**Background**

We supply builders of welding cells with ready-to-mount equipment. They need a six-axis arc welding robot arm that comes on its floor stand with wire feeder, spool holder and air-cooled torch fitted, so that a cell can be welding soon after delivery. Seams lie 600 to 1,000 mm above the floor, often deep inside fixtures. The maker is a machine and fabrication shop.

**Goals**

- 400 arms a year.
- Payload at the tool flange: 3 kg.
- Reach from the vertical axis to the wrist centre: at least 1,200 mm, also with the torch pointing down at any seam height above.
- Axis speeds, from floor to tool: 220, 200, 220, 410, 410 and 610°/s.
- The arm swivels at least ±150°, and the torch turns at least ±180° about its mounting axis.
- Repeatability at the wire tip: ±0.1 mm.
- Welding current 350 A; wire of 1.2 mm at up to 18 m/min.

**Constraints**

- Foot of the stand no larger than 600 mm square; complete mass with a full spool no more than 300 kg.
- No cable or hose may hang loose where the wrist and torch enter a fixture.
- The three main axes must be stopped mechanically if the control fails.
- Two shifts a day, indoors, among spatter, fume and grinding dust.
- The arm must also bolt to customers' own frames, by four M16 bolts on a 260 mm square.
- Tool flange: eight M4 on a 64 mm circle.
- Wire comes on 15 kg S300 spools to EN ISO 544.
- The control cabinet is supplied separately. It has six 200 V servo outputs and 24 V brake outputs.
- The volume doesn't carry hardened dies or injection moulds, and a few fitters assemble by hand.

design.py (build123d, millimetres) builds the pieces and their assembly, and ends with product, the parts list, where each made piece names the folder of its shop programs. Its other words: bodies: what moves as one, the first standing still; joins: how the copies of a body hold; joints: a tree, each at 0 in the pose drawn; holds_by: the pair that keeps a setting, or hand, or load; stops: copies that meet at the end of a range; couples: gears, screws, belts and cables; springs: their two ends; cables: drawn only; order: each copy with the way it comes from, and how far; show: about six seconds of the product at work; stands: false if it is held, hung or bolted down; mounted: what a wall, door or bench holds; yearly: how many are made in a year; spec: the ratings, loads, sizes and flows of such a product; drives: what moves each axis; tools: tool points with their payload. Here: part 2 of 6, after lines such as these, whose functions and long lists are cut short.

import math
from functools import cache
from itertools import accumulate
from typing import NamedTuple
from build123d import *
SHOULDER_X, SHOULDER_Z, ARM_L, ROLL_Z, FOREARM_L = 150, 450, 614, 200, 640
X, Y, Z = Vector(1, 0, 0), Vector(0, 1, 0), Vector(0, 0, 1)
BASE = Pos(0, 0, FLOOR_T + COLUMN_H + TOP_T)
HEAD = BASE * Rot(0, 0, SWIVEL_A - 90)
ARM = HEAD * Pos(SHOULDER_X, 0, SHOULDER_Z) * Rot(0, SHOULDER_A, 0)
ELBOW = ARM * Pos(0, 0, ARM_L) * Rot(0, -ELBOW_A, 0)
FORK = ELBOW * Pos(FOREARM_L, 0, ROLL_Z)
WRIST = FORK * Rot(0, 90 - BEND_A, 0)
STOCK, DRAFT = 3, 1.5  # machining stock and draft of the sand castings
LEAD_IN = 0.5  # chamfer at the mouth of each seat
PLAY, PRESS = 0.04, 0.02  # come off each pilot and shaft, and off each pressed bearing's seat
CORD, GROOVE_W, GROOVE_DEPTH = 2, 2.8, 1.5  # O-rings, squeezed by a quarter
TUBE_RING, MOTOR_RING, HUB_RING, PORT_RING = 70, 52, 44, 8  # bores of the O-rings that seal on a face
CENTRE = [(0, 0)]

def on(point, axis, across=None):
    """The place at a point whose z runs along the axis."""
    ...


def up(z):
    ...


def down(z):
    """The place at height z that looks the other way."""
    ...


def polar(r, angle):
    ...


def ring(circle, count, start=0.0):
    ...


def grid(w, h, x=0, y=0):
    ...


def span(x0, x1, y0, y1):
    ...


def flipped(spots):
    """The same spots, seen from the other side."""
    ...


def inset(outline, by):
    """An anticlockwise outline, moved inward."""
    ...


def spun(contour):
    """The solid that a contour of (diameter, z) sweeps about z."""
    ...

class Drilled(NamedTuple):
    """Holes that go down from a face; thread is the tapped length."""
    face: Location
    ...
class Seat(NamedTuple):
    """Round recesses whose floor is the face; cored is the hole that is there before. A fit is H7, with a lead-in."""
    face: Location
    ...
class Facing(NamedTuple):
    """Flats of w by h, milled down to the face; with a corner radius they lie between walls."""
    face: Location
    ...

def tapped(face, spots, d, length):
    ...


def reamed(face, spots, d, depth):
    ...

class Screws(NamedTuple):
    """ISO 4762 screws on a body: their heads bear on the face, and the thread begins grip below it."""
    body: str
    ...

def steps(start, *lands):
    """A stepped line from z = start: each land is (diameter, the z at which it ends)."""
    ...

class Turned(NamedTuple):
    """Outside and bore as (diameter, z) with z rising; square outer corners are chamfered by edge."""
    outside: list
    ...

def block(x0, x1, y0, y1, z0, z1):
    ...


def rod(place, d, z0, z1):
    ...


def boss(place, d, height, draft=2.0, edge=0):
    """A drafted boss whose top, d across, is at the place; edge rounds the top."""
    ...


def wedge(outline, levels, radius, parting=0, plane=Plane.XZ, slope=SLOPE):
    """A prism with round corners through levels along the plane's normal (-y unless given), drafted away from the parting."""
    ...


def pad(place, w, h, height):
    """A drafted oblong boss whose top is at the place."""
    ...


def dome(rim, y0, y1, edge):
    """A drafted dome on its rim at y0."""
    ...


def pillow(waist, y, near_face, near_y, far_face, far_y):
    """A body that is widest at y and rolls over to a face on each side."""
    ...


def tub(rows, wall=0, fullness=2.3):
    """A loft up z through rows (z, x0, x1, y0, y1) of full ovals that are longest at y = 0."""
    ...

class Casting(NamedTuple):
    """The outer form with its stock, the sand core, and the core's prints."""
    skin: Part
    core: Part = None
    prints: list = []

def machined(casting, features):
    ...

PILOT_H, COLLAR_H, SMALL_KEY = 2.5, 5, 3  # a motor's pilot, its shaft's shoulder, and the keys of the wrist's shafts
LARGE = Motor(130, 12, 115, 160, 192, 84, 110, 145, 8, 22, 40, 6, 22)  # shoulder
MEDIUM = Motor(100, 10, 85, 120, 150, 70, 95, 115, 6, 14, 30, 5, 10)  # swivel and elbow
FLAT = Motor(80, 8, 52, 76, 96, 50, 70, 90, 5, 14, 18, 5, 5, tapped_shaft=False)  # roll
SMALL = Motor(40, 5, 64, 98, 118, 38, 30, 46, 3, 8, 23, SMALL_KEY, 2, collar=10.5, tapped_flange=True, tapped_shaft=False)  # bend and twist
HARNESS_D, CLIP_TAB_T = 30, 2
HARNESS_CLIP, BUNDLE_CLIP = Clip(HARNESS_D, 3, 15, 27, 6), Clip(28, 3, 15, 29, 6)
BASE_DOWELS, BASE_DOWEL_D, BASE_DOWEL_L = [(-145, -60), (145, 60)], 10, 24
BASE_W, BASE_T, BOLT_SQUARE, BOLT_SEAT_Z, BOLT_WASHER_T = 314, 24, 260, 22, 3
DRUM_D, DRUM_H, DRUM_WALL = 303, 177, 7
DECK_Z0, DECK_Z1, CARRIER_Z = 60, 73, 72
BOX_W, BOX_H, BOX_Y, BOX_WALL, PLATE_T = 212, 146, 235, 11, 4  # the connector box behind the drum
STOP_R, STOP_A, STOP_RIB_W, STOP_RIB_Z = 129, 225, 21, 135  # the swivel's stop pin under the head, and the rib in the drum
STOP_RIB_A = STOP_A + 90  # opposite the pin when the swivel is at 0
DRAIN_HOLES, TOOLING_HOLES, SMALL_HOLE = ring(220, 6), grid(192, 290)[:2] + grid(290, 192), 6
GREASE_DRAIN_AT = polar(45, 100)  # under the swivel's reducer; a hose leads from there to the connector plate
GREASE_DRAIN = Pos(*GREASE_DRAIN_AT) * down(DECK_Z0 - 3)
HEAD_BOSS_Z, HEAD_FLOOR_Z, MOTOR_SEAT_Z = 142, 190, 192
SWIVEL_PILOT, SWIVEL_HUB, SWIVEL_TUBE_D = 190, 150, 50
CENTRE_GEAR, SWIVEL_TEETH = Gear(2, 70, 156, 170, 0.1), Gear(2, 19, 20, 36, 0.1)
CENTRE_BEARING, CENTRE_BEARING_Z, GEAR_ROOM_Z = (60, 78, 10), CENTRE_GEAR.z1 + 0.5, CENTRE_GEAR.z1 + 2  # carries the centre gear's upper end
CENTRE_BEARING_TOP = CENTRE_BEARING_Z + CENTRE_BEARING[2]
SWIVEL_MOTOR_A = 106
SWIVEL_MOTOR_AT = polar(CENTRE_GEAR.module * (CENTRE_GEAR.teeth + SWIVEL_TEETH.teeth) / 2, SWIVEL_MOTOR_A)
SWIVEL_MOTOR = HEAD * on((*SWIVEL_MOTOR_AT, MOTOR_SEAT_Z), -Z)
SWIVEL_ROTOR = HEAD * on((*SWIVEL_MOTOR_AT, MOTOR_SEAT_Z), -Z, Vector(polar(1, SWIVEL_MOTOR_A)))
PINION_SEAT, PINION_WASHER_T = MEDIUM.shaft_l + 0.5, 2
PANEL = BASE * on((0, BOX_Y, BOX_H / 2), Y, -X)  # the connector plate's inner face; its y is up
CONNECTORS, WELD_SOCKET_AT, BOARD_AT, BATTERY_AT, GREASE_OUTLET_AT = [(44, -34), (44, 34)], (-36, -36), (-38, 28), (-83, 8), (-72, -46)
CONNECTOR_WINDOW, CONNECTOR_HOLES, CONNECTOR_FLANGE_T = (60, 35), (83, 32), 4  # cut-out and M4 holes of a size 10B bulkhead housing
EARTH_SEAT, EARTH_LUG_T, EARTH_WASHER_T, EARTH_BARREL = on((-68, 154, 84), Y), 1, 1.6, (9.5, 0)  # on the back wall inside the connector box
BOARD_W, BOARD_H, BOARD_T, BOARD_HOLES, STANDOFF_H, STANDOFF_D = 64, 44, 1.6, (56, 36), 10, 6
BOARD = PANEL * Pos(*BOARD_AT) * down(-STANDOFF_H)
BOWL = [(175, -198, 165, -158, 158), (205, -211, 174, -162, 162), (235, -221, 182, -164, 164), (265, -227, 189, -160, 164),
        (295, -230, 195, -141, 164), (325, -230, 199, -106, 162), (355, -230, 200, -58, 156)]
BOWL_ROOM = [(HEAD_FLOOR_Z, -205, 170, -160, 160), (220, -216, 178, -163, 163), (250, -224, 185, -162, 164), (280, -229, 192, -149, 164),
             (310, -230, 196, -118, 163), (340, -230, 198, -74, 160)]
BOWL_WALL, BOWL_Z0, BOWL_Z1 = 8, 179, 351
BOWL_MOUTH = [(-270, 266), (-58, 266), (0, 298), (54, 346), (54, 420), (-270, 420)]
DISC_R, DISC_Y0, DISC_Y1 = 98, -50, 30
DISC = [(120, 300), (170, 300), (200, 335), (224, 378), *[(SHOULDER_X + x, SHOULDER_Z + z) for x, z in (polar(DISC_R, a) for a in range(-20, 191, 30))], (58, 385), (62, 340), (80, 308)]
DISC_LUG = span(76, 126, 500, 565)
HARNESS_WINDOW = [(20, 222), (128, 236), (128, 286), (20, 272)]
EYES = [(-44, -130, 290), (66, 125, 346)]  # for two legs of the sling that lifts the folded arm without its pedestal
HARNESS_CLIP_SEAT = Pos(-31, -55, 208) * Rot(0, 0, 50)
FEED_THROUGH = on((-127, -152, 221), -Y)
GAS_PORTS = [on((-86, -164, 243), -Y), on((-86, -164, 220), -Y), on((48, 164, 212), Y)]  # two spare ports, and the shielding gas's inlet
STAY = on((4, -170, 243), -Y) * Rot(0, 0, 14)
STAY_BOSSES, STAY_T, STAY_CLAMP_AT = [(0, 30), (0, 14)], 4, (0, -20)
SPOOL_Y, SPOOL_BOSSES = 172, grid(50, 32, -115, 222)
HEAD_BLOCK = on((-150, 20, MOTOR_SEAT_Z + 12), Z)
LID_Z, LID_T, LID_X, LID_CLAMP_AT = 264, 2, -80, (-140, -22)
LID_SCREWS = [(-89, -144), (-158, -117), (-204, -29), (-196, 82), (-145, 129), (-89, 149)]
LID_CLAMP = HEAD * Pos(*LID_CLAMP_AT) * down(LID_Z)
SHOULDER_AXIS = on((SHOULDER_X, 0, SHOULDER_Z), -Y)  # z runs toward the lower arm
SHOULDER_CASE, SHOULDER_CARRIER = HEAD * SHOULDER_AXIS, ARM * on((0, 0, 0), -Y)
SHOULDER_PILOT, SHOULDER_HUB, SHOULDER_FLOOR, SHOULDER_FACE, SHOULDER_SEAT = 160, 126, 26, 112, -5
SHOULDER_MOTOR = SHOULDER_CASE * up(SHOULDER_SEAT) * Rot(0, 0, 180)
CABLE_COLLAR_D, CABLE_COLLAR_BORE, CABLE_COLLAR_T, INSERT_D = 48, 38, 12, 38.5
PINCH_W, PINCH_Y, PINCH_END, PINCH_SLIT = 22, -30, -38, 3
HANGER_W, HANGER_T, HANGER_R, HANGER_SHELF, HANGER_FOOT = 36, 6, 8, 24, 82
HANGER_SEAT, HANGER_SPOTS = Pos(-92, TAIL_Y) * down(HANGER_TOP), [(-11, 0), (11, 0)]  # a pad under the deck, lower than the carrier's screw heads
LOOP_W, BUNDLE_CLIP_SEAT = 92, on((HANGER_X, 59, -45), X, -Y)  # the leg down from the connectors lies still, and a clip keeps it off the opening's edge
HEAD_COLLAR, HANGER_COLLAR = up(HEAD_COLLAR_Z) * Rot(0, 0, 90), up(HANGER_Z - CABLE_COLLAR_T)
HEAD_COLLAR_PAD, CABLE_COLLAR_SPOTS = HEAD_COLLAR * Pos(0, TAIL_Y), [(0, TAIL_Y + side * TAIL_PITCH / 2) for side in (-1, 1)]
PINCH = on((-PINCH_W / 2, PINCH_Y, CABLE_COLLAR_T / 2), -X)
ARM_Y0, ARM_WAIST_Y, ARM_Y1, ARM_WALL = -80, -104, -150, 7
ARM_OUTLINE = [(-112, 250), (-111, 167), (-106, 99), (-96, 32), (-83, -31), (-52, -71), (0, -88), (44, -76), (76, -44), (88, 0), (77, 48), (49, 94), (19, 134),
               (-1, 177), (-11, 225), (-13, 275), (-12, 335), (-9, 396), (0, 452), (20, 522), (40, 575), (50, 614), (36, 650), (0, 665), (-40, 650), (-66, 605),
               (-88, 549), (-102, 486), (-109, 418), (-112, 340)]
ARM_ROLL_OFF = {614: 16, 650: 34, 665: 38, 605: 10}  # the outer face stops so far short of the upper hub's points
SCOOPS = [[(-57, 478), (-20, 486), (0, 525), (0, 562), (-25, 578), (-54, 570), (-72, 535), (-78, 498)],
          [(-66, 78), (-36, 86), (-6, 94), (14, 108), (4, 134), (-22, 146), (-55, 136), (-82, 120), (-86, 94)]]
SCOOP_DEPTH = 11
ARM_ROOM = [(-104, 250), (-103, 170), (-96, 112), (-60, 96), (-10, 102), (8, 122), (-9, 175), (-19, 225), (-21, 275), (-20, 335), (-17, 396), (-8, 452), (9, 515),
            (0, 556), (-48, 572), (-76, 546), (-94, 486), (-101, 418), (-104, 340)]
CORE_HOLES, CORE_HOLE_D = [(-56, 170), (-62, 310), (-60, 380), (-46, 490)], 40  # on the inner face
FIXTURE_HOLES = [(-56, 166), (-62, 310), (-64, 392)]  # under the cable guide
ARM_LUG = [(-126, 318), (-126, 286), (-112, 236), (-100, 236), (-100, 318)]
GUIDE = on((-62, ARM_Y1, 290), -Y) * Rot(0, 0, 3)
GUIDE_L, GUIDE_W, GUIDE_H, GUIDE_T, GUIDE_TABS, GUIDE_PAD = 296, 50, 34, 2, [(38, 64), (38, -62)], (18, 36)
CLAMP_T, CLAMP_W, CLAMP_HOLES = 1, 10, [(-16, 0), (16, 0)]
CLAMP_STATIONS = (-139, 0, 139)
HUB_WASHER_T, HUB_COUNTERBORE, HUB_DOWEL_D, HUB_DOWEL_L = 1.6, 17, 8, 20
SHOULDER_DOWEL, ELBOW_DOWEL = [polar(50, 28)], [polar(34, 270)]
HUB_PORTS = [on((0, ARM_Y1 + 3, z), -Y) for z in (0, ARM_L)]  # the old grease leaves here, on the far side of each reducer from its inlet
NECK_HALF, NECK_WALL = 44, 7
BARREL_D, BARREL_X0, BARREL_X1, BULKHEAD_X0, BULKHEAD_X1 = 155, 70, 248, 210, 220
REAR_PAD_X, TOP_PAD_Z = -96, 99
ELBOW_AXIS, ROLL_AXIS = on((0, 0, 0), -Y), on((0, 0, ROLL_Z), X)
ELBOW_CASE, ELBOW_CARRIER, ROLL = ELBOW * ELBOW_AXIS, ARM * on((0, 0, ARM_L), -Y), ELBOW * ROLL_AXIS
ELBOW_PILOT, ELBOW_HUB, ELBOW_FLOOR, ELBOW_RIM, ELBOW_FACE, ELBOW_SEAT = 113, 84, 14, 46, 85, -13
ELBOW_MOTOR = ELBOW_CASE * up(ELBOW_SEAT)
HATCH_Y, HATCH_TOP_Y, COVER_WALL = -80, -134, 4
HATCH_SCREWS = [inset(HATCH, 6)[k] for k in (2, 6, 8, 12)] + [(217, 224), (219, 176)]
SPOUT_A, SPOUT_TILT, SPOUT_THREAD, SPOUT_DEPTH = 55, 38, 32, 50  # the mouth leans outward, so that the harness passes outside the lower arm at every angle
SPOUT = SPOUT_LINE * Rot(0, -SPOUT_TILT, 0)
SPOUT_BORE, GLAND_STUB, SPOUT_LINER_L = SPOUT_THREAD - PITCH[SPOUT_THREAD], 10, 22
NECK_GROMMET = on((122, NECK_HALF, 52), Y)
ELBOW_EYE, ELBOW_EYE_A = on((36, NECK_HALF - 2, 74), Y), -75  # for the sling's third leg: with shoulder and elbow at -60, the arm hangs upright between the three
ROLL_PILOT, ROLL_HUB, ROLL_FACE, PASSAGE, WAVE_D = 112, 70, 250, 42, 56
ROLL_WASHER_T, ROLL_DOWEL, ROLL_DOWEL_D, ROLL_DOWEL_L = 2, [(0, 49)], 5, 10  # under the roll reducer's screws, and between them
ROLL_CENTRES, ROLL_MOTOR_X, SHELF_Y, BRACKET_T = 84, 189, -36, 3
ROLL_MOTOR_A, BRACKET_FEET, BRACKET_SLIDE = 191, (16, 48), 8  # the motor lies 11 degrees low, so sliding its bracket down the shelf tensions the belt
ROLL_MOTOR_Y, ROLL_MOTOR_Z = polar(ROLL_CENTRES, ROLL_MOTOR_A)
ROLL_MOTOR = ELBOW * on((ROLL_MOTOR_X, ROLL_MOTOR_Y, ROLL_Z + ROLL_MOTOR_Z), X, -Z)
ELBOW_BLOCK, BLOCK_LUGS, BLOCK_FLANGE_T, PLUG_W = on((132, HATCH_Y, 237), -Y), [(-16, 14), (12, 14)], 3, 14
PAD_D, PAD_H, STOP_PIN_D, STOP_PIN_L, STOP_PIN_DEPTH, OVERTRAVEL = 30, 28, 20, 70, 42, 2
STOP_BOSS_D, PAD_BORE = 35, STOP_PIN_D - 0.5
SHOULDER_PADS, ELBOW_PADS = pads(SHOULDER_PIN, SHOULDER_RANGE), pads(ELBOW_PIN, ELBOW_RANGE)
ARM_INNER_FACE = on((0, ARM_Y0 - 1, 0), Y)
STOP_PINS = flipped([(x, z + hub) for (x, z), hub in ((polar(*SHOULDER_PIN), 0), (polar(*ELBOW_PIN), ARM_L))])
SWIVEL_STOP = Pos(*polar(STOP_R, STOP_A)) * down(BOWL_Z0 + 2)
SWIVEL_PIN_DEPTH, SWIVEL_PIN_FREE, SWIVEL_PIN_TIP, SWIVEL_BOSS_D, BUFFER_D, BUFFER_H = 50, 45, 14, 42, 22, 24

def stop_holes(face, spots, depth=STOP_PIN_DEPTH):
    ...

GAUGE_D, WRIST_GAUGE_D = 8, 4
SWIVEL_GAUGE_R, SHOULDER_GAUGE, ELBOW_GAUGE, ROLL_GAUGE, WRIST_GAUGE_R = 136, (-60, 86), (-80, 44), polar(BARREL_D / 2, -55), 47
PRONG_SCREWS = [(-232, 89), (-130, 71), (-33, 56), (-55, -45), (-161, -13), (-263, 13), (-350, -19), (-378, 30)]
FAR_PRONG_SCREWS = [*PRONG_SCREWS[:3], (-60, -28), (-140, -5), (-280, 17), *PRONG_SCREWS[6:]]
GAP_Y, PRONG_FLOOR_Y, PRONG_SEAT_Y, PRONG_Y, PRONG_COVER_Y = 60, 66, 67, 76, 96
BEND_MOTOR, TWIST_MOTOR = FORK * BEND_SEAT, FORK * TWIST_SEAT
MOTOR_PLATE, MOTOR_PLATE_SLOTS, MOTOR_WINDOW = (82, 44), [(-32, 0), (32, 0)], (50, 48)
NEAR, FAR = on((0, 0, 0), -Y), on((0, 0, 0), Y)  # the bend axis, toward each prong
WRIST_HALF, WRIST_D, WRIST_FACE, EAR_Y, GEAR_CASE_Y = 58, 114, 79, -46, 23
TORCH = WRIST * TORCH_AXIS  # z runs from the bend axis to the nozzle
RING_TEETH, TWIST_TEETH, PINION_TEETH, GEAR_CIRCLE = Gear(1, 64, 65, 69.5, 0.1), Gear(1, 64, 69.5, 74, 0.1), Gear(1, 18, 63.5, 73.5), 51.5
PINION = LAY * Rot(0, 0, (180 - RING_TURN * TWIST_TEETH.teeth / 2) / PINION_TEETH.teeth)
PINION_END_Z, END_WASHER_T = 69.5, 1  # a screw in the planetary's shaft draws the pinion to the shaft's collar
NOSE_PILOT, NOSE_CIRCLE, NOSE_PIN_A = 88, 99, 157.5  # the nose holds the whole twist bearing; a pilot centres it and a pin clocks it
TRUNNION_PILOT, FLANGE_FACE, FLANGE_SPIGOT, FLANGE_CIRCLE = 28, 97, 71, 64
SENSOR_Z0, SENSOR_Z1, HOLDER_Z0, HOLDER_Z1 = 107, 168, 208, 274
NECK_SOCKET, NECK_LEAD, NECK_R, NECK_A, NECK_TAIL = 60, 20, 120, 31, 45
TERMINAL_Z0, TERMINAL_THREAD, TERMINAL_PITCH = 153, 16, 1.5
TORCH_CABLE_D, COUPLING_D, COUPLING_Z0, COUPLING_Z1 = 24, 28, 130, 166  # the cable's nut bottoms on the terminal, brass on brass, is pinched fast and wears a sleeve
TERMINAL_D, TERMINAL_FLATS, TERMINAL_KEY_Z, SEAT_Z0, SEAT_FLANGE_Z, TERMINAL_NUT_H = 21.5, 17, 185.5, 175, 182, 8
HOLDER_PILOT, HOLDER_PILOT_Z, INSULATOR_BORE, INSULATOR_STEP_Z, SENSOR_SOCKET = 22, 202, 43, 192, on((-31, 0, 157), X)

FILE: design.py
TERMINAL_SEAT = Turned(steps(SEAT_Z0, (26, SEAT_FLANGE_Z), (INSULATOR_BORE - 0.1, INSULATOR_STEP_Z)), steps(SEAT_Z0, (TERMINAL_THREAD + 0.1, INSULATOR_STEP_Z)), LEAD_IN)
NOZZLE_AXIS = TORCH * Pos(0, -NECK_R, HOLDER_Z1 + NECK_LEAD) * Rot(NECK_A, 0, 0) * Pos(0, NECK_R, NECK_TAIL)  # z = 0 at the insulation's end
SLEEVE_THREAD, NOZZLE_THREAD, TIP_THREAD, FINE_PITCH = 16, 20, 6, 1  # holder, tip, diffuser, sleeve and nozzle are a 350 A torch's usual wear parts, and screw off
TIP_Z0, TIP_SEAT_Z, TIP_L = 61, 69, 45  # an M6 x 45 contact tip
NECK_PIN, NECK_PIN_D = [(0, 16)], 5  # clocks the bent neck
GAS_HOLES_Z, DIFFUSER_HOLES_Z = 54, 62  # a ring-shaped room joins them, however the diffuser is turned

# ---------------------------------------------------------------- sizes: feeder and spool

FEEDER_X0, FEEDER_X1, FEEDER_Y0, FEEDER_Y1, FEEDER_Z0, FEEDER_Z1 = -254, -58, -72, 104, 120, 297
FEEDER_BRACKET_T, CHASSIS_T, FEEDER_COVER_T, FEEDER_COVER_R, INSULATOR_T = 6, 2, 1.5, 8, 3
CHEEK_Y, FEEDER_BRACKET_R = -52, 8
CHEEK_RELIEF_Z, CHEEK_RELIEF_D = 78, 8  # the feeder's side load turns this corner, so the bend's relief has a round end
LOUVRE, LOUVRES = (46, 11, 4), [(x, 172 + 27 * k) for x in (-205, -107) for k in range(4)]
FEEDER_COVER_SCREWS, FEEDER_COVER_HOLE = [(FEEDER_X0 + 16, 199), (FEEDER_X1 - 16, 199)], 5
FEEDER_SEAM = 4  # between each cover's lower edge and the chassis
WIRE_Y, WIRE_Z, FEED_MOTOR_AT, FEED_MOTOR_D = 26, 192, (-24, 203), 68
DRIVE_FEET = grid(84, 60, -166, 8)
FEED_ROLL = on((-150, WIRE_Y, WIRE_Z - 20), Y)
GAS_VALVE, FEEDER_GROMMETS = on((-140, -8, 240), Z), [(-16, 160), (-14, 222)]
OUTLET, OUTLET_HOLE = on((-100, WIRE_Y, WIRE_Z), X), 36
BUSH_D, BUSH_FLANGE_T, FEEDER_WASHER_T, MOTOR_GROMMET_D = 9, 3, 1.6, 74  # wide washers spread the feeder's screws, tightened to 3 N m, over their bushes
FEEDER_GRIP = FEEDER_WASHER_T + BUSH_FLANGE_T + FEEDER_BRACKET_T + CHASSIS_T + INSULATOR_T
SPOOL_AT, SPOOL_BRACKET_T, SPOOL_TOP_Z = (-197, 361), 6, 542
SPOOL_BRACKET = [(-364, SPOOL_TOP_Z - 14), (-364, 442), (-170, 234), (-170, 194), (-72, 194), (-72, 290), (-264, 478), (-250, 510), (-250, SPOOL_TOP_Z - 14)]
SPOOL = HEAD * on((SPOOL_AT[0], SPOOL_Y + SPOOL_BRACKET_T, SPOOL_AT[1]), Y)
SHELL_T, SHELL_D, SHELL_H, SHELL_RINGS, SHELL_STEP = 2, 326, 70, (120, 164, 208, 252), 2.5
WIRE_WINDOW_A, SPOOL_DISC_D, SPOOL_DISC_T, FELT_T, FELT_SQUEEZE = 225, 80, 3, 5, 1  # a self-locking nut sets the brake
SPINDLE_HOLES = [(-37, 0), (0, 0), (37, 0)]
SPOOL_W, SPOOL_BORE, DRIVE_PIN, DRIVE_PIN_D = 103, 50.5, [(0, 44.5)], 10  # spool S300 of EN ISO 544
SPOOL_HUB_Z0, SPOOL_Z0, SPINDLE_Z1, JOURNAL_D, BRAKE_THREAD = 14, 20, 142, 30, 16
SPOOL_Z1 = SPOOL_Z0 + SPOOL_W
SPOOL_DISC_Z = SPOOL_Z1 + FELT_T - FELT_SQUEEZE
SPINDLE = Turned(steps(SHELL_T, (92, SPOOL_HUB_Z0), (JOURNAL_D, SPOOL_Z1 - 4), (BRAKE_THREAD, SPINDLE_Z1)), edge=1)
SPOOL_HUB = Turned(steps(SPOOL_HUB_Z0, (108, SPOOL_Z0), (50, SPOOL_Z1 - 4)), steps(SPOOL_HUB_Z0, (JOURNAL_D + 0.2, SPOOL_Z1 - 4)), 1)  # turns with the spool, and insulates its wire from the robot
CONDUIT_FITTING = on((-312, 238, SPOOL_TOP_Z), Z)

# ---------------------------------------------------------------- screws: class 12.9; these and the set screws go in with thread locker, the earth screw dry on a locking washer

SHOULDER_GROUPS = [polar(r, group + a) for group in (-32, 88, 208) for r, a in ((53, -21), (53, 0), (53, 21), (34, -17), (34, 17))]
BEND_PAIRS = [polar(20, pair + a) for pair in (90, 180, 270) for a in (-15, 15)]
SCREWS = {
    "Base bolt": Screws("base", BASE * up(BOLT_SEAT_Z + BOLT_WASHER_T), grid(BOLT_SQUARE, BOLT_SQUARE), 16, 45, BOLT_SEAT_Z + BOLT_WASHER_T),
    "Panel screw": Screws("base", PANEL * up(PLATE_T), grid(160, BOX_H - BOX_WALL - 1), 4, 12, PLATE_T),
    "Connector screw": Screws("base", PANEL * up(PLATE_T + CONNECTOR_FLANGE_T), [s for at in CONNECTORS for s in grid(*CONNECTOR_HOLES, *at)], 4, 8, CONNECTOR_FLANGE_T),
    "Earth screw": Screws("base", BASE * EARTH_SEAT * up(EARTH_LUG_T + EARTH_WASHER_T), CENTRE, 6, 12, EARTH_LUG_T + EARTH_WASHER_T),
    "Board screw": Screws("base", BOARD * up(BOARD_T), grid(*BOARD_HOLES), 3, 6, BOARD_T),
    "Battery screw": Screws("base", PANEL * Pos(*BATTERY_AT) * down(-3), [(0, -34), (0, 34)], 3, 6, 3),
    "Swivel carrier screw": Screws("base", BASE * down(DECK_Z0 - 3), ring(116, 9), 10, 30, CARRIER_Z - DECK_Z0 + 3),
    "Hanger screw": Screws("base", BASE * HANGER_SEAT * up(HANGER_T), HANGER_SPOTS, 6, 16, HANGER_T),
    "Clip screw with thread lock": Screws("base", BASE * BUNDLE_CLIP_SEAT * up(CLIP_TAB_T), CENTRE, BUNDLE_CLIP.screw, 8, CLIP_TAB_T),
    "Hanger collar screw": Screws("base", BASE * HANGER_COLLAR * down(0), flipped(CABLE_COLLAR_SPOTS), 5, 20, CABLE_COLLAR_T),
    "Hanger pinch screw": Screws("base", BASE * HANGER_COLLAR * PINCH, CENTRE, 5, 20, (PINCH_W + PINCH_SLIT) / 2),
    "Head collar screw": Screws("head", HEAD * HEAD_COLLAR * up(CABLE_COLLAR_T), CABLE_COLLAR_SPOTS, 5, 20, CABLE_COLLAR_T),
    "Head pinch screw": Screws("head", HEAD * HEAD_COLLAR * PINCH, CENTRE, 5, 20, (PINCH_W + PINCH_SLIT) / 2),
    "Swivel case screw": Screws("head", HEAD * down(HEAD_BOSS_Z - 16), ring(208, 8, 22.5 - SWIVEL_MOTOR_A), 8, 30, 16),
    "Swivel motor screw": Screws("head", SWIVEL_MOTOR * down(-MEDIUM.flange), ring(MEDIUM.circle, 4, 45), 6, 20, MEDIUM.flange),
    "Pinion screw": Screws("swivel rotor", SWIVEL_ROTOR * up(PINION_SEAT + PINION_WASHER_T), CENTRE, 5, 12, PINION_WASHER_T + 0.5),
    "Head block screw": Screws("head", HEAD * HEAD_BLOCK * up(5), [(0, -64), (0, 64)], 5, 14, 5),
    "Harness clip screw": Screws("head", HEAD * HARNESS_CLIP_SEAT * up(CLIP_TAB_T), CENTRE, HARNESS_CLIP.screw, 12, CLIP_TAB_T),
    "Head cover screw": Screws("head", HEAD * up(LID_Z + LID_T), LID_SCREWS, 4, 10, LID_T),
    "Cover clamp screw": Screws("head", LID_CLAMP * down(-LID_T), CLAMP_HOLES, 4, 8, LID_T + CLAMP_T),
    "Stay screw": Screws("head", HEAD * STAY * up(STAY_T), STAY_BOSSES, 6, 14, STAY_T),
    "Stay clamp screw": Screws("head", HEAD * STAY * Pos(*STAY_CLAMP_AT, STAY_T + CLAMP_T) * Rot(0, 0, 90), CLAMP_HOLES, 4, 5, CLAMP_T),
    "Shoulder case screw": Screws("head", SHOULDER_CASE * up(20 - DISC_Y0), ring(174, 16, 11.25), 8, 35, 20),
    "Shoulder motor screw": Screws("head", SHOULDER_MOTOR * down(-LARGE.flange), ring(LARGE.circle, 4, 45), 8, 25, LARGE.flange),
    "Shoulder gear screw": Screws("shoulder rotor", SHOULDER_MOTOR * up(LARGE.shaft_l + 40), CENTRE, 5, 50, 40),
    "Shoulder hub screw": Screws("lower arm", SHOULDER_CARRIER * up(SHOULDER_FACE + 30), SHOULDER_GROUPS, 8, 45, 30),
    "Elbow hub screw": Screws("lower arm", ELBOW_CARRIER * up(ELBOW_FACE + 36), ring(62, 9, 10), 8, 50, 36),
    "Guide screw": Screws("lower arm", ARM * GUIDE * up(GUIDE_T), GUIDE_TABS, 6, 12, GUIDE_T),
    "Guide clamp screw": Screws("lower arm", ARM * GUIDE * up(GUIDE_H + CLAMP_T), [(x, y) for y in CLAMP_STATIONS for x, _ in CLAMP_HOLES], 4, 6, CLAMP_T + GUIDE_T),
    "Elbow case screw": Screws("elbow", ELBOW_CASE * up(ELBOW_RIM + 15), ring(123, 16, 11.25), 5, 25, 15),
    "Elbow motor screw": Screws("elbow", ELBOW_MOTOR * down(-MEDIUM.flange), ring(MEDIUM.circle, 4, 45), 6, 20, MEDIUM.flange),
    "Elbow gear screw": Screws("elbow rotor", ELBOW_MOTOR * up(MEDIUM.shaft_l + 40), CENTRE, 5, 50, 40),
    "Roll case screw": Screws("elbow", ROLL * down(BULKHEAD_X0), ring(98, 8, 22.5), 5, 18, BULKHEAD_X1 - BULKHEAD_X0),
    "Roll motor screw": Screws("elbow", ROLL_MOTOR * down(-FLAT.flange), ring(FLAT.circle, 4, 45), FLAT.screw, 12, FLAT.flange),
    "Roll bracket screw": Screws("elbow", ELBOW * on((ROLL_MOTOR_X - BRACKET_FEET[0], SHELF_Y - BRACKET_T, ROLL_Z + ROLL_MOTOR_Z), -Y), [(0, -BRACKET_FEET[1]), (0, BRACKET_FEET[1])], 5, 12, BRACKET_T),
    "Elbow block screw": Screws("elbow", ELBOW * ELBOW_BLOCK * up(BLOCK_FLANGE_T), BLOCK_LUGS, 4, 12, BLOCK_FLANGE_T),
    "Elbow cover screw": Screws("elbow", ELBOW * on((0, HATCH_Y - 17, 0), -Y), HATCH_SCREWS, 4, 25, 17),
    "Elbow cap screw": Screws("elbow", ROLL * down(BARREL_X0 - 8), ring(136, 4, 45), 4, 16, 8),
    "Fork screw": Screws("forearm", ROLL * down(ROLL_FACE - 12), ring(126, 8, 22.5), 6, 25, 12),
    "Bend case screw": Screws("forearm", FORK * NEAR * up(PRONG_SEAT_Y + 5), ring(71, 8, 22.5), 4, 12, 5),
    "Bend motor screw": Screws("forearm", BEND_MOTOR * up(BRACKET_T), ring(SMALL.circle, 4, 45), 3, 8, BRACKET_T),
    "Twist motor screw": Screws("forearm", TWIST_MOTOR * up(BRACKET_T), ring(SMALL.circle, 4, 45), 3, 8, BRACKET_T),
    "Bend plate screw": Screws("forearm", BEND_MOTOR * up(BRACKET_T), MOTOR_PLATE_SLOTS, 4, 10, BRACKET_T),
    "Twist plate screw": Screws("forearm", TWIST_MOTOR * up(BRACKET_T), MOTOR_PLATE_SLOTS, 4, 10, BRACKET_T),
    "Near cover screw": Screws("forearm", FORK * NEAR * up(PRONG_Y + 6), PRONG_SCREWS, 4, 14, 6),
    "Far cover screw": Screws("forearm", FORK * FAR * up(PRONG_Y + 6), flipped(FAR_PRONG_SCREWS), 4, 14, 6),
    "Bend hub screw": Screws("wrist", WRIST * FAR * up(EAR_Y), BEND_PAIRS, 4, 16, WRIST_HALF - 2 + EAR_Y),
    "Trunnion screw": Screws("wrist", WRIST * FAR * up(70), ring(37, 4, 45), 3, 18, 70 - WRIST_HALF),
    "Pinion end screw": Screws("twist pinion", PINION * up(PINION_END_Z + END_WASHER_T), CENTRE, 3, 8, END_WASHER_T + 0.5),
    "Nose screw": Screws("wrist", TORCH * up(WRIST_FACE + 5), ring(NOSE_CIRCLE, 2, 90) + ring(NOSE_CIRCLE, 4, 45), 4, 14, 5),
    "Flange screw": Screws("flange", TORCH * up(90), ring(GEAR_CIRCLE, 4, 67.5), 4, 16, 10),
    "Adapter screw": Screws("flange", TORCH * up(FLANGE_FACE + 5), ring(FLANGE_CIRCLE, 8), 4, 10, 5),  # the tool flange's eight M4 on a 64 mm circle
    "Sensor screw": Screws("flange", TORCH * up(SENSOR_Z0 + 12), ring(86, 4, 22.5), 4, 20, 12),
    "Insulator screw": Screws("flange", TORCH * up(SENSOR_Z1 + 8), ring(80, 4, 67.5), 4, 16, 8),
    "Holder screw": Screws("flange", TORCH * down(SEAT_FLANGE_Z), ring(34, 3, 90), 4, 35, HOLDER_Z0 - SEAT_FLANGE_Z),
    "Coupling screw": Screws("flange", TORCH * on((10.8, 2.5, COUPLING_Z1 - 4.5), Y), CENTRE, 3, 8, 3),
    "Feeder bracket screw": Screws("elbow", ELBOW * on((REAR_PAD_X - FEEDER_BRACKET_T, 4, 30), -X), grid(40, 56), 8, 18, FEEDER_BRACKET_T),
    "Feeder screw": Screws("elbow", ELBOW * down(FEEDER_Z0 + CHASSIS_T + INSULATOR_T - FEEDER_GRIP), flipped(DRIVE_FEET), 6, 25, FEEDER_GRIP),
    "Rear wall screw": Screws("elbow", ELBOW * down(FEEDER_Z0), flipped([(FEEDER_X0 + 16, -40), (FEEDER_X0 + 16, 72)]), 4, 6, 2 * CHASSIS_T),
    "Near feeder screw": Screws("elbow", ELBOW * on((0, FEEDER_Y0, 0), -Y), FEEDER_COVER_SCREWS, 4, 6, FEEDER_COVER_T + CHASSIS_T),
    "Far feeder screw": Screws("elbow", ELBOW * on((0, FEEDER_Y1, 0), Y), flipped(FEEDER_COVER_SCREWS), 4, 6, FEEDER_COVER_T + CHASSIS_T),
    "Spool bracket screw": Screws("head", HEAD * on((0, SPOOL_Y + SPOOL_BRACKET_T, 0), Y), flipped(SPOOL_BOSSES), 8, 20, SPOOL_BRACKET_T),
    "Spindle screw": Screws("head", SPOOL * down(-SPOOL_BRACKET_T), SPINDLE_HOLES, 8, 20, SPOOL_BRACKET_T + SHELL_T),
}


# ---------------------------------------------------------------- base

BASE_CUTS = {
    "mounting face": Facing(down(0), [(0, -38)], BASE_W + 16, BOX_Y + BASE_W / 2 + 24),
    "bolt holes": SCREWS["Base bolt"].holes_from_behind(BASE),
    "tooling holes": Drilled(down(0), flipped(TOOLING_HOLES), SMALL_HOLE, BASE_T + 1),
    "dowel holes": reamed(down(0), flipped(BASE_DOWELS), BASE_DOWEL_D + PLAY / 2, BASE_DOWEL_L / 2 + 2),
    "carrier screw seats": SCREWS["Swivel carrier screw"].sinks(BASE, STOCK),
    "grease drain seat": Seat(GREASE_DRAIN, CENTRE, 18, STOCK),
    "grease drain": Drilled(GREASE_DRAIN, CENTRE, 8, 23, 12.5),
    "hanger seat": Facing(HANGER_SEAT, CENTRE, 54, 32, corner=10),
    "hanger threads": SCREWS["Hanger screw"].threads(BASE),
    "drum rim": Seat(up(DRUM_H), CENTRE, DRUM_D + 6, STOCK + 1, 240),
    "deck": Seat(up(CARRIER_Z + 4), CENTRE, SWIVEL_HUB + 26, STOCK + 1, 44),
    "carrier seat": Seat(up(CARRIER_Z), CENTRE, SWIVEL_HUB, 4, 44, True),
    "tube seat": Seat(up(CARRIER_Z - 3), CENTRE, 74, 3, 44, True),
    "drain ring seat": Seat(up(CARRIER_Z - GROOVE_DEPTH), [GREASE_DRAIN_AT], PORT_RING + 2 * CORD, GROOVE_DEPTH),
    "gauge hole": reamed(up(STOP_RIB_Z), [polar(SWIVEL_GAUGE_R, STOP_RIB_A)], GAUGE_D, 8),
    "carrier screw holes": SCREWS["Swivel carrier screw"].holes(BASE),
    "drain holes": Drilled(up(DECK_Z1), DRAIN_HOLES, SMALL_HOLE, DECK_Z1 - DECK_Z0 + 1),
    "washer seats": Seat(up(BOLT_SEAT_Z), grid(BOLT_SQUARE, BOLT_SQUARE), 34, STOCK),
    "earth seat": Seat(EARTH_SEAT, CENTRE, 20, STOCK),
    "earth thread": SCREWS["Earth screw"].threads(BASE),
    "connector face": Facing(BASE.inverse() * PANEL, CENTRE, BOX_W + 10, BOX_H + 12, STOCK + 3),
    "panel threads": SCREWS["Panel screw"].threads(BASE),
}


@cache
def base_casting():
    flat = dict(parting=-STOCK, plane=Plane.XY)
    with BuildPart() as skin:
        add(wedge(grid(BASE_W, BASE_W), (-STOCK, BASE_T), 16, **flat))
        add(wedge(span(-41, 41, -BASE_W / 2 - 4, -120), (-STOCK, BASE_T - 1), 4, **flat))  # reference pad
        add(boss(up(DRUM_H + STOCK), DRUM_D, DRUM_H - 10, 1.1))
        add(wedge(span(-BOX_W / 2, BOX_W / 2, 60, BOX_Y + 20), (-STOCK, BOX_H), 10, slope=0.02, **flat))
        with BuildPart(mode=Mode.SUBTRACT):  # the reducer's well, less the stop rib and the carrier's pad
            add(boss(down(DECK_Z1), DRUM_D - 2 * DRUM_WALL - 6, 115, DRAFT, 5))
            add(wedge(grid(40, STOP_RIB_W, STOP_R + 5), (DECK_Z0, STOP_RIB_Z), 7, DECK_Z0, Plane.XY.rotated((0, 0, STOP_RIB_A))), mode=Mode.SUBTRACT)
            add(boss(up(CARRIER_Z + 4 + STOCK), SWIVEL_HUB + 18, 12, 10), mode=Mode.SUBTRACT)
    prints = [boss(down(-30), 280, 30 - STOCK, 4), wedge(span(-BOX_W / 2 - 14, BOX_W / 2 + 14, BOX_Y + 2, BOX_Y + 60), (-STOCK, BOX_H + 8), 8, slope=0.018, **flat)]
    with BuildPart() as core:
        add(boss(up(DECK_Z0), 276, DECK_Z0 + STOCK + 1, edge=5))
        add(boss(down(DECK_Z0 - 5), SWIVEL_HUB, 8, 20), mode=Mode.SUBTRACT)
        add(pad(HANGER_SEAT * up(STOCK), 42, 20, 20), mode=Mode.SUBTRACT)
        add(rod(Pos(), 50, 40, CARRIER_Z + 4 + STOCK))
        with BuildSketch(Plane.XZ.offset(-BOX_Y - 10)):
            with Locations((0, BOX_H / 2)):
                RectangleRounded(BOX_W - 2 * BOX_WALL, BOX_H - 2 * BOX_WALL - 2, 8)
        extrude(amount=BOX_Y + 10 - 156)
        with BuildSketch(Plane.XZ.offset(-170)):
            with Locations((0, 35)):
                RectangleRounded(170, 42, 8)
        extrude(amount=90)
        add(prints)
    return Casting(skin.part, core.part, prints)


def make_base():
    return machined(base_casting(), BASE_CUTS)


# ---------------------------------------------------------------- turning head

SWIVEL_SEAL, SHOULDER_SEAL, ELBOW_SEAL, FLANGE_SEAL = (SWIVEL_TUBE_D, 65, 7), (35, 50, 8), (25, 38, 7), (70, 85, 5)
SWIVEL_PLUGS, SHOULDER_PLUGS, PLUG_L = [polar(56, 200), polar(56, 270)], [(0, -73), (0, 73)], 8
HEAD_CUTS = {
    "case face": Seat(down(HEAD_BOSS_Z), CENTRE, 256, STOCK + 4),
    "case seat": Seat(down(HEAD_BOSS_Z + 6), CENTRE, SWIVEL_PILOT, 6, 130, True),
    "gear room": Seat(down(GEAR_ROOM_Z), CENTRE, CENTRE_GEAR.tip + 8, GEAR_ROOM_Z - HEAD_BOSS_Z - 6, 44),
    "centre bearing seat": Seat(down(CENTRE_BEARING_TOP), CENTRE, CENTRE_BEARING[1] - PRESS, CENTRE_BEARING_TOP - GEAR_ROOM_Z, 44, True),
    "inner ring relief": Seat(down(CENTRE_BEARING_TOP + 0.5), CENTRE, CENTRE_BEARING[1] - 6, 1, 44),
    "tube passage": Seat(down(MOTOR_SEAT_Z), CENTRE, SWIVEL_TUBE_D + 6, MOTOR_SEAT_Z - CENTRE_BEARING_TOP - 0.5, 44, True),  # the datum of the motor's pilot
    "case threads": SCREWS["Swivel case screw"].threads(HEAD),
    "stop seat": Seat(SWIVEL_STOP, CENTRE, STOP_PIN_D + 4, BOWL_Z0 + 2 - HEAD_BOSS_Z),
    "stop pin hole": stop_holes(SWIVEL_STOP, CENTRE, SWIVEL_PIN_DEPTH),
    "swivel gauge hole": reamed(down(BOWL_Z0), flipped([polar(SWIVEL_GAUGE_R, STOP_RIB_A - 180)]), GAUGE_D, HEAD_FLOOR_Z - BOWL_Z0 + 2),
    "motor face": Facing(up(MOTOR_SEAT_Z), [SWIVEL_MOTOR_AT], MEDIUM.side + 5, MEDIUM.side + 5, corner=10),

    "motor pilot": Seat(up(MOTOR_SEAT_Z - 3), [SWIVEL_MOTOR_AT], MEDIUM.pilot, 3, fit=True),
    "motor ring seat": Seat(up(MOTOR_SEAT_Z - PILOT_H - GROOVE_DEPTH), [SWIVEL_MOTOR_AT], MOTOR_RING + 2 * CORD, 1),
    "pinion room": Seat(up(153), [SWIVEL_MOTOR_AT], SWIVEL_TEETH.tip + 4, 35),
    "swivel seal seat": Seat(up(HEAD_FLOOR_Z - SWIVEL_SEAL[2]), CENTRE, SWIVEL_SEAL[1], SWIVEL_SEAL[2], 44, True),
    "swivel grease ports": Drilled(up(HEAD_FLOOR_Z), SWIVEL_PLUGS, 8, 18, 11),
    "plug block seats": Seat(HEAD_BLOCK, SCREWS["Head block screw"].spots, 24, STOCK + 1),
    "plug block threads": SCREWS["Head block screw"].threads(HEAD),
    "harness clip seat": Seat(HARNESS_CLIP_SEAT, CENTRE, 24, STOCK + 1),
    "harness clip thread": SCREWS["Harness clip screw"].threads(HEAD),
    "collar seat": Facing(HEAD_COLLAR_PAD, CENTRE, 30, 46, corner=10),
    "collar threads": SCREWS["Head collar screw"].threads(HEAD),
    "cover face": Facing(up(LID_Z), [(LID_X - 79, 0)], 160, 350, 8, 10),
    "cover threads": SCREWS["Head cover screw"].threads(HEAD),
    **{f"eye seat {k}": Seat(Pos(eye), CENTRE, 32, STOCK + 1) for k, eye in enumerate(EYES, 1)},
    **{f"eye thread {k}": tapped(Pos(eye), CENTRE, 10, 24) for k, eye in enumerate(EYES, 1)},
    "shoulder face": Seat(SHOULDER_AXIS * up(-DISC_Y0), CENTRE, 2 * DISC_R - 2, STOCK + 1, 140),
    "shoulder case seat": Seat(SHOULDER_AXIS * up(SHOULDER_FLOOR), CENTRE, SHOULDER_PILOT, -DISC_Y0 - SHOULDER_FLOOR, fit=True),
    "shoulder seal seat": Seat(SHOULDER_AXIS * up(SHOULDER_FLOOR - SHOULDER_SEAL[2]), CENTRE, SHOULDER_SEAL[1], SHOULDER_SEAL[2], fit=True),
    "input gear passage": Seat(SHOULDER_AXIS * up(SHOULDER_SEAT - STOCK - 1), CENTRE, 42, SHOULDER_FLOOR - SHOULDER_SEAL[2] - SHOULDER_SEAT + STOCK + 1, fit=True),  # the datum of the motor's pilot
    "shoulder case threads": SCREWS["Shoulder case screw"].threads(HEAD),
    "pad seats": Seat(SHOULDER_AXIS * up(-DISC_Y0), SHOULDER_PADS, STOP_BOSS_D + 3, STOCK + 1),
    "pad pin holes": stop_holes(SHOULDER_AXIS * up(-DISC_Y0), SHOULDER_PADS),
    "shoulder gauge hole": reamed(SHOULDER_AXIS * up(40), [SHOULDER_GAUGE], GAUGE_D, 30),
    "feed-through seat": Seat(FEED_THROUGH, CENTRE, 42, STOCK + 1),
    "feed-through thread": tapped(FEED_THROUGH, CENTRE, 20, 30),
    **{f"gas port seat {k}": Seat(port, CENTRE, 24, STOCK + 1) for k, port in enumerate(GAS_PORTS, 1)},
    **{f"gas port thread {k}": tapped(port, CENTRE, 10, 22) for k, port in enumerate(GAS_PORTS, 1)},
    "stay seats": Seat(STAY, STAY_BOSSES, 24, STOCK + 1),
    "stay threads": SCREWS["Stay screw"].threads(HEAD),
    "shoulder motor face": Seat(SHOULDER_AXIS * down(SHOULDER_SEAT), CENTRE, 170, STOCK + 1),
    "shoulder motor pilot": Seat(SHOULDER_AXIS * down(SHOULDER_SEAT + 3), CENTRE, LARGE.pilot, 3, 36, True),
    "shoulder motor threads": SCREWS["Shoulder motor screw"].threads(HEAD),
    "shoulder grease ports": Drilled(SHOULDER_AXIS * down(SHOULDER_SEAT), SHOULDER_PLUGS, 8, 32, 11),
    "shoulder gauge entry": Drilled(SHOULDER_AXIS * down(-16), flipped([SHOULDER_GAUGE]), GAUGE_D + 0.5, 28),
    "swivel motor threads": SCREWS["Swivel motor screw"].threads(HEAD, 11),
    "spool bracket seats": Seat(on((0, SPOOL_Y, 0), Y), flipped(SPOOL_BOSSES), 30, STOCK + 1),
    "spool bracket threads": SCREWS["Spool bracket screw"].threads(HEAD),
}


@cache
def head_casting():
    pad_bosses = [boss(SHOULDER_AXIS * Pos(*spot, 2 - DISC_Y0), STOP_BOSS_D, 2 - DISC_Y0) for spot in SHOULDER_PADS]
    with BuildPart() as skin:
        add(tub(BOWL))
        add(wedge(span(-300, 300, BOWL_Z0, BOWL_Z1), (-200, 0, 200), 8, slope=0.02), mode=Mode.INTERSECT)
        with BuildPart():  # the boss that reaches down into the drum
            add(rod(Pos(), 242, HEAD_BOSS_Z - 10, BOWL_Z0 + 6))
            add(wedge(span(-111, 111, HEAD_BOSS_Z - 5, 220), (-130, 0, 130), 4, slope=0.02), mode=Mode.INTERSECT)
        add(pillow(DISC, 0, inset(DISC, 4), DISC_Y0 - STOCK, inset(DISC, 5), DISC_Y1))
        add(wedge(DISC_LUG, (-16, 0, 40), 5))
        add(pad_bosses)
        add(boss(SHOULDER_AXIS * down(SHOULDER_FLOOR + STOCK), SHOULDER_PILOT - 8, 30, edge=3), mode=Mode.SUBTRACT)
        add(boss(SHOULDER_AXIS * up(SHOULDER_SEAT - STOCK), 172, 26), mode=Mode.SUBTRACT)
        add(boss(FEED_THROUGH * up(2), 36, 26))
        add([boss(port * up(2), 19, 14) for port in GAS_PORTS])
        add([boss(STAY * Pos(*spot, 2), 18, 24) for spot in STAY_BOSSES])
        add([boss(on((x, SPOOL_Y + 2, z), Y), 22, 52, 3) for x, z in SPOOL_BOSSES])
    prints = [wedge(BOWL_MOUTH, (-190, 0, 190), 30), wedge(HARNESS_WINDOW, (90, 195), 20, 90), wedge(span(-85, 85, 95, HEAD_BOSS_Z - 2), (-85, 0, 85), 8)]
    with BuildPart() as core:
        add(tub(BOWL_ROOM, BOWL_WALL))
        add(prints)
        with BuildPart():  # a moat thins the boss, but not under the motor
            add(spun([(170, 166), (222, 166), (226, 195), (166, 195)]))
            add(block(-103, 103, -120, 120, 160, 200), mode=Mode.INTERSECT)
            add(block(-78, 30, 30, 130, 160, 200), mode=Mode.SUBTRACT)
        add(block(62, 220, -7, 7, 160, 345), mode=Mode.SUBTRACT)  # web under the shoulder
        add(wedge(grid(MEDIUM.side + 4, MEDIUM.side + 1, *SWIVEL_MOTOR_AT), (185, MOTOR_SEAT_Z + 2), 10, 185, Plane.XY), mode=Mode.SUBTRACT)
        add([boss(HEAD_BLOCK * Pos(*spot, 2), 18, 20) for spot in SCREWS["Head block screw"].spots], mode=Mode.SUBTRACT)
        add(boss(SWIVEL_STOP * down(-SWIVEL_PIN_DEPTH - 7), SWIVEL_BOSS_D, SWIVEL_PIN_DEPTH), mode=Mode.SUBTRACT)
        add([boss(HARNESS_CLIP_SEAT * up(2), 18, 24), pad(HEAD_COLLAR_PAD * up(2), 18, 36, 14), *pad_bosses], mode=Mode.SUBTRACT)
        add([boss(Pos(EYES[0]) * up(2), 27, 40, 10), boss(Pos(EYES[1]) * down(-20), 22, 22, 6)], mode=Mode.SUBTRACT)
        add([rod(Pos(x, y), 36 if x < -200 else 16, LID_Z - 18, LID_Z + 2.5) for x, y in LID_SCREWS], mode=Mode.SUBTRACT)
        add(spun([(0, 120), (146, 120), (146, GEAR_ROOM_Z - STOCK), (48, GEAR_ROOM_Z - STOCK), (48, 200), (0, 200)]))
        add(rod(Pos(*SWIVEL_MOTOR_AT), 40, 156, 200))
    return Casting(skin.part, core.part, prints)


def make_turning_head():
    return machined(head_casting(), HEAD_CUTS)


# ---------------------------------------------------------------- lower arm

ARM_HUBS = [on((0, ARM_Y0, z), Y) for z in (0, ARM_L)]
ARM_CUTS = {
    "fixture holes": Drilled(on((0, ARM_Y1, 0), -Y), FIXTURE_HOLES, SMALL_HOLE, ARM_WALL + 1),
    "shoulder rim": Seat(ARM_HUBS[0], CENTRE, 180, STOCK + 1, 140),
    "shoulder floor": Seat(on((0, 5 - SHOULDER_FACE, 0), Y), CENTRE, 151, SHOULDER_FACE + ARM_Y0 - 5),
    "shoulder carrier seat": Seat(on((0, -SHOULDER_FACE, 0), Y), CENTRE, SHOULDER_HUB, 5, fit=True),
    "shoulder ring seat": Seat(on((0, -SHOULDER_FACE - GROOVE_DEPTH, 0), Y), CENTRE, HUB_RING + 2 * CORD, GROOVE_DEPTH),
    "elbow rim": Seat(ARM_HUBS[1], CENTRE, 110, STOCK + 1),
    "elbow carrier seat": Seat(on((0, -ELBOW_FACE, ARM_L), Y), CENTRE, ELBOW_HUB, ELBOW_FACE + ARM_Y0, fit=True),
    "elbow ring seat": Seat(on((0, -ELBOW_FACE - GROOVE_DEPTH, ARM_L), Y), CENTRE, HUB_RING + 2 * CORD, GROOVE_DEPTH),
    "lug face": Facing(on((ARM_LUG[0][0] - 9, ARM_WAIST_Y - 20, 302), Y), CENTRE, 23, 70, 36, 10),
    "stop pin holes": stop_holes(ARM_INNER_FACE, STOP_PINS),
    "shoulder dowel hole": reamed(on((0, -SHOULDER_FACE, 0), Y), flipped(SHOULDER_DOWEL), HUB_DOWEL_D - PRESS, HUB_DOWEL_L / 2 + 1),
    "elbow dowel hole": reamed(on((0, -ELBOW_FACE, ARM_L), Y), flipped(ELBOW_DOWEL), HUB_DOWEL_D - PRESS, HUB_DOWEL_L / 2 + 1),
    "gauge holes": reamed(ARM_INNER_FACE, flipped([SHOULDER_GAUGE, (-ELBOW_GAUGE[1], ARM_L + ELBOW_GAUGE[0])]), GAUGE_D, ARM_WALL + 2),
    "shoulder screw holes": SCREWS["Shoulder hub screw"].holes_from_behind(ARM),
    "elbow screw holes": SCREWS["Elbow hub screw"].holes_from_behind(ARM),
    "shoulder counterbores": SCREWS["Shoulder hub screw"].sinks(ARM, 11, HUB_COUNTERBORE, HUB_WASHER_T),
    "elbow counterbores": SCREWS["Elbow hub screw"].sinks(ARM, 32, HUB_COUNTERBORE, HUB_WASHER_T),
    **{f"grease outlet seat {k}": Seat(port, CENTRE, 14, STOCK + 1) for k, port in enumerate(HUB_PORTS, 1)},
    **{f"grease outlet {k}": Drilled(port, CENTRE, 8, 35, 11) for k, port in enumerate(HUB_PORTS, 1)},
    "guide seats": Seat(GUIDE, GUIDE_TABS, GUIDE_PAD[1] + 8, STOCK),
    "guide threads": SCREWS["Guide screw"].threads(ARM),
}


@cache
def arm_casting():
    outer_face = [(x, z - ARM_ROLL_OFF.get(height, 0)) for (x, z), (_, height) in zip(inset(ARM_OUTLINE, 17), ARM_OUTLINE)]
    with BuildPart() as skin:
        add(pillow(ARM_OUTLINE, ARM_WAIST_Y, outer_face, ARM_Y1, inset(ARM_OUTLINE, 5), ARM_Y0 - 1))
        add([boss(hub * up(STOCK), d, 12) for hub, d in zip(ARM_HUBS, (163, 92))])
        add(wedge(ARM_LUG, (90, -ARM_WAIST_Y, 122), 5, -ARM_WAIST_Y))
        add([wedge(grid(*GUIDE_PAD, *spot), (-42, 2), 6, -42, Plane(GUIDE)) for spot in GUIDE_TABS])
        add([dome(scoop, ARM_Y1 - 2, ARM_Y1 + SCOOP_DEPTH, 11) for scoop in SCOOPS], mode=Mode.SUBTRACT)
        add(boss(on((0, 5 + STOCK - SHOULDER_FACE, 0), -Y), 144, 32, edge=3), mode=Mode.SUBTRACT)
    prints = [boss(on((x, ARM_Y0 + 25, z), Y), CORE_HOLE_D - 2, 42) for x, z in CORE_HOLES] + [boss(ARM_HUBS[1] * up(35), 34, 40)]
    with BuildPart() as core:
        add(pillow(ARM_ROOM, ARM_WAIST_Y, inset(ARM_ROOM, 13), ARM_Y1 + ARM_WALL, inset(ARM_ROOM, 4), ARM_Y0 - 1 - ARM_WALL))
        for z0, z1 in ((60, 156), (468, 590)):  # the wall steps in under each scoop
            add(block(-130, 40, ARM_Y1, ARM_Y1 + SCOOP_DEPTH + ARM_WALL, z0, z1), mode=Mode.SUBTRACT)
        add([boss(GUIDE * Pos(*spot) * down(-22), 18, 22) for spot in GUIDE_TABS], mode=Mode.SUBTRACT)
        add([boss(ARM_INNER_FACE * Pos(*spot) * down(-STOP_PIN_DEPTH - 12), STOP_BOSS_D - 2, STOP_PIN_DEPTH + 10) for spot in STOP_PINS], mode=Mode.SUBTRACT)
        add(boss(ARM_HUBS[1] * down(-46), 33, 44, edge=8))
        add(prints)
    return Casting(skin.part, core.part, prints)


def make_lower_arm():
    return machined(arm_casting(), ARM_CUTS)


# ---------------------------------------------------------------- elbow housing and its cover

TOP_PAD = on((-40, 0, TOP_PAD_Z), Z)
ELBOW_PLUGS, GROMMET_D = [(4, -18)], 24
ELBOW_CUTS = {
    "case face": Seat(ELBOW_AXIS * up(ELBOW_RIM), CENTRE, 150, STOCK + 1, 96),
    "case seat": Seat(ELBOW_AXIS * up(ELBOW_FLOOR), CENTRE, ELBOW_PILOT, ELBOW_RIM - ELBOW_FLOOR, fit=True),
    "seal seat": Seat(ELBOW_AXIS * up(ELBOW_FLOOR - ELBOW_SEAL[2]), CENTRE, ELBOW_SEAL[1], ELBOW_SEAL[2], fit=True),
    "input gear passage": Seat(ELBOW_AXIS * up(ELBOW_SEAT - STOCK - 1), CENTRE, 32, ELBOW_FLOOR - ELBOW_SEAL[2] - ELBOW_SEAT + STOCK + 1, fit=True),  # the datum of the motor's pilot
    "case threads": SCREWS["Elbow case screw"].threads(ELBOW),
    "pad seats": Seat(ELBOW_AXIS * up(ELBOW_RIM), ELBOW_PADS, STOP_BOSS_D + 3, STOCK + 1),
    "pad pin holes": stop_holes(ELBOW_AXIS * up(ELBOW_RIM), ELBOW_PADS),
    "gauge seat": Seat(ELBOW_AXIS * up(34), [ELBOW_GAUGE], 14, 11),
    "gauge hole": reamed(ELBOW_AXIS * up(34), [ELBOW_GAUGE], GAUGE_D, 34),
    "cover face": Facing(on((151, HATCH_Y, 186), -Y), CENTRE, 156, 180),
    "cover threads": SCREWS["Elbow cover screw"].threads(ELBOW),
    "upper shelf": Facing(on((0, SHELF_Y, 0), -Y), [(171, 232)], 34, 32, corner=5),
    "lower shelf": Facing(on((0, SHELF_Y, 0), -Y), [(171, 137)], 34, 32, corner=5),
    "motor bracket threads": SCREWS["Roll bracket screw"].threads(ELBOW, 11),
    "plug block threads": SCREWS["Elbow block screw"].threads(ELBOW),
    "motor face": Seat(ELBOW_AXIS * down(ELBOW_SEAT), CENTRE, 134, STOCK + 1),
    "motor pilot": Seat(ELBOW_AXIS * down(ELBOW_SEAT + 3), CENTRE, MEDIUM.pilot, 3, 26, True),
    "motor threads": SCREWS["Elbow motor screw"].threads(ELBOW),
    "grommet hole": Drilled(NECK_GROMMET, CENTRE, GROMMET_D, NECK_WALL + 1),
    "eye seat": Seat(ELBOW_EYE, CENTRE, 28, STOCK + 1),
    "eye thread": tapped(ELBOW_EYE, CENTRE, 10, 21),
    "gauge entry seat": Seat(ELBOW_AXIS * down(-34), flipped([ELBOW_GAUGE]), 14, 11),
    "gauge entry": Drilled(ELBOW_AXIS * down(-34), flipped([ELBOW_GAUGE]), GAUGE_D + 0.5, 38),
    "front face": Seat(ROLL_AXIS * up(BARREL_X1), CENTRE, BARREL_D + 12, STOCK + 3, 96),
    "output flange room": Seat(ROLL_AXIS * up(230), CENTRE, 143, BARREL_X1 - 230, 96),
    "roll case seat": Seat(ROLL_AXIS * up(BULKHEAD_X1), CENTRE, ROLL_PILOT, 230 - BULKHEAD_X1, 72, True),
    "roll screw holes": SCREWS["Roll case screw"].holes_from_behind(ELBOW),
    "roll dowel hole": reamed(ROLL_AXIS * up(BULKHEAD_X1), ROLL_DOWEL, ROLL_DOWEL_D - PRESS, ROLL_DOWEL_L / 2 + 1),
    "roll gauge groove": Seat(ROLL_AXIS * up(BARREL_X1 - 8), [ROLL_GAUGE], GAUGE_D, 8),
    "cap face": Seat(ROLL_AXIS * down(BARREL_X0), CENTRE, BARREL_D + 3, STOCK + 3, 110),
    "roll washer seats": SCREWS["Roll case screw"].sinks(ELBOW, 58, 18, ROLL_WASHER_T),
    "cap threads": SCREWS["Elbow cap screw"].threads(ELBOW),
    "rear pad": Facing(on((REAR_PAD_X, 0, 28), -X), CENTRE, 84, 110),
    "feeder bracket threads": SCREWS["Feeder bracket screw"].threads(ELBOW),
    "equipment pad": Facing(TOP_PAD, CENTRE, 78, 84, corner=10),
    "equipment threads": tapped(TOP_PAD, [(-20, -22), (-20, 22), (20, 22), (20, 2)], 6, 12),
    "grease ports": Drilled(TOP_PAD, ELBOW_PLUGS, 8, 60, 11),
}
ELBOW_COVER_CUTS = {
    "joint face": Facing(on((130, HATCH_Y, 170), Y), CENTRE, 210, 220),
    "screw holes": SCREWS["Elbow cover screw"].holes_from_behind(ELBOW),
    "screw notches": SCREWS["Elbow cover screw"].sinks(ELBOW, 36, 10),
    "spout face": Seat(SPOUT, CENTRE, 84, STOCK + 3),
    "spout bore": Seat(SPOUT * up(-SPOUT_DEPTH), CENTRE, SPOUT_BORE, SPOUT_DEPTH),
    "spout thread": tapped(SPOUT, CENTRE, SPOUT_THREAD, 13),
}
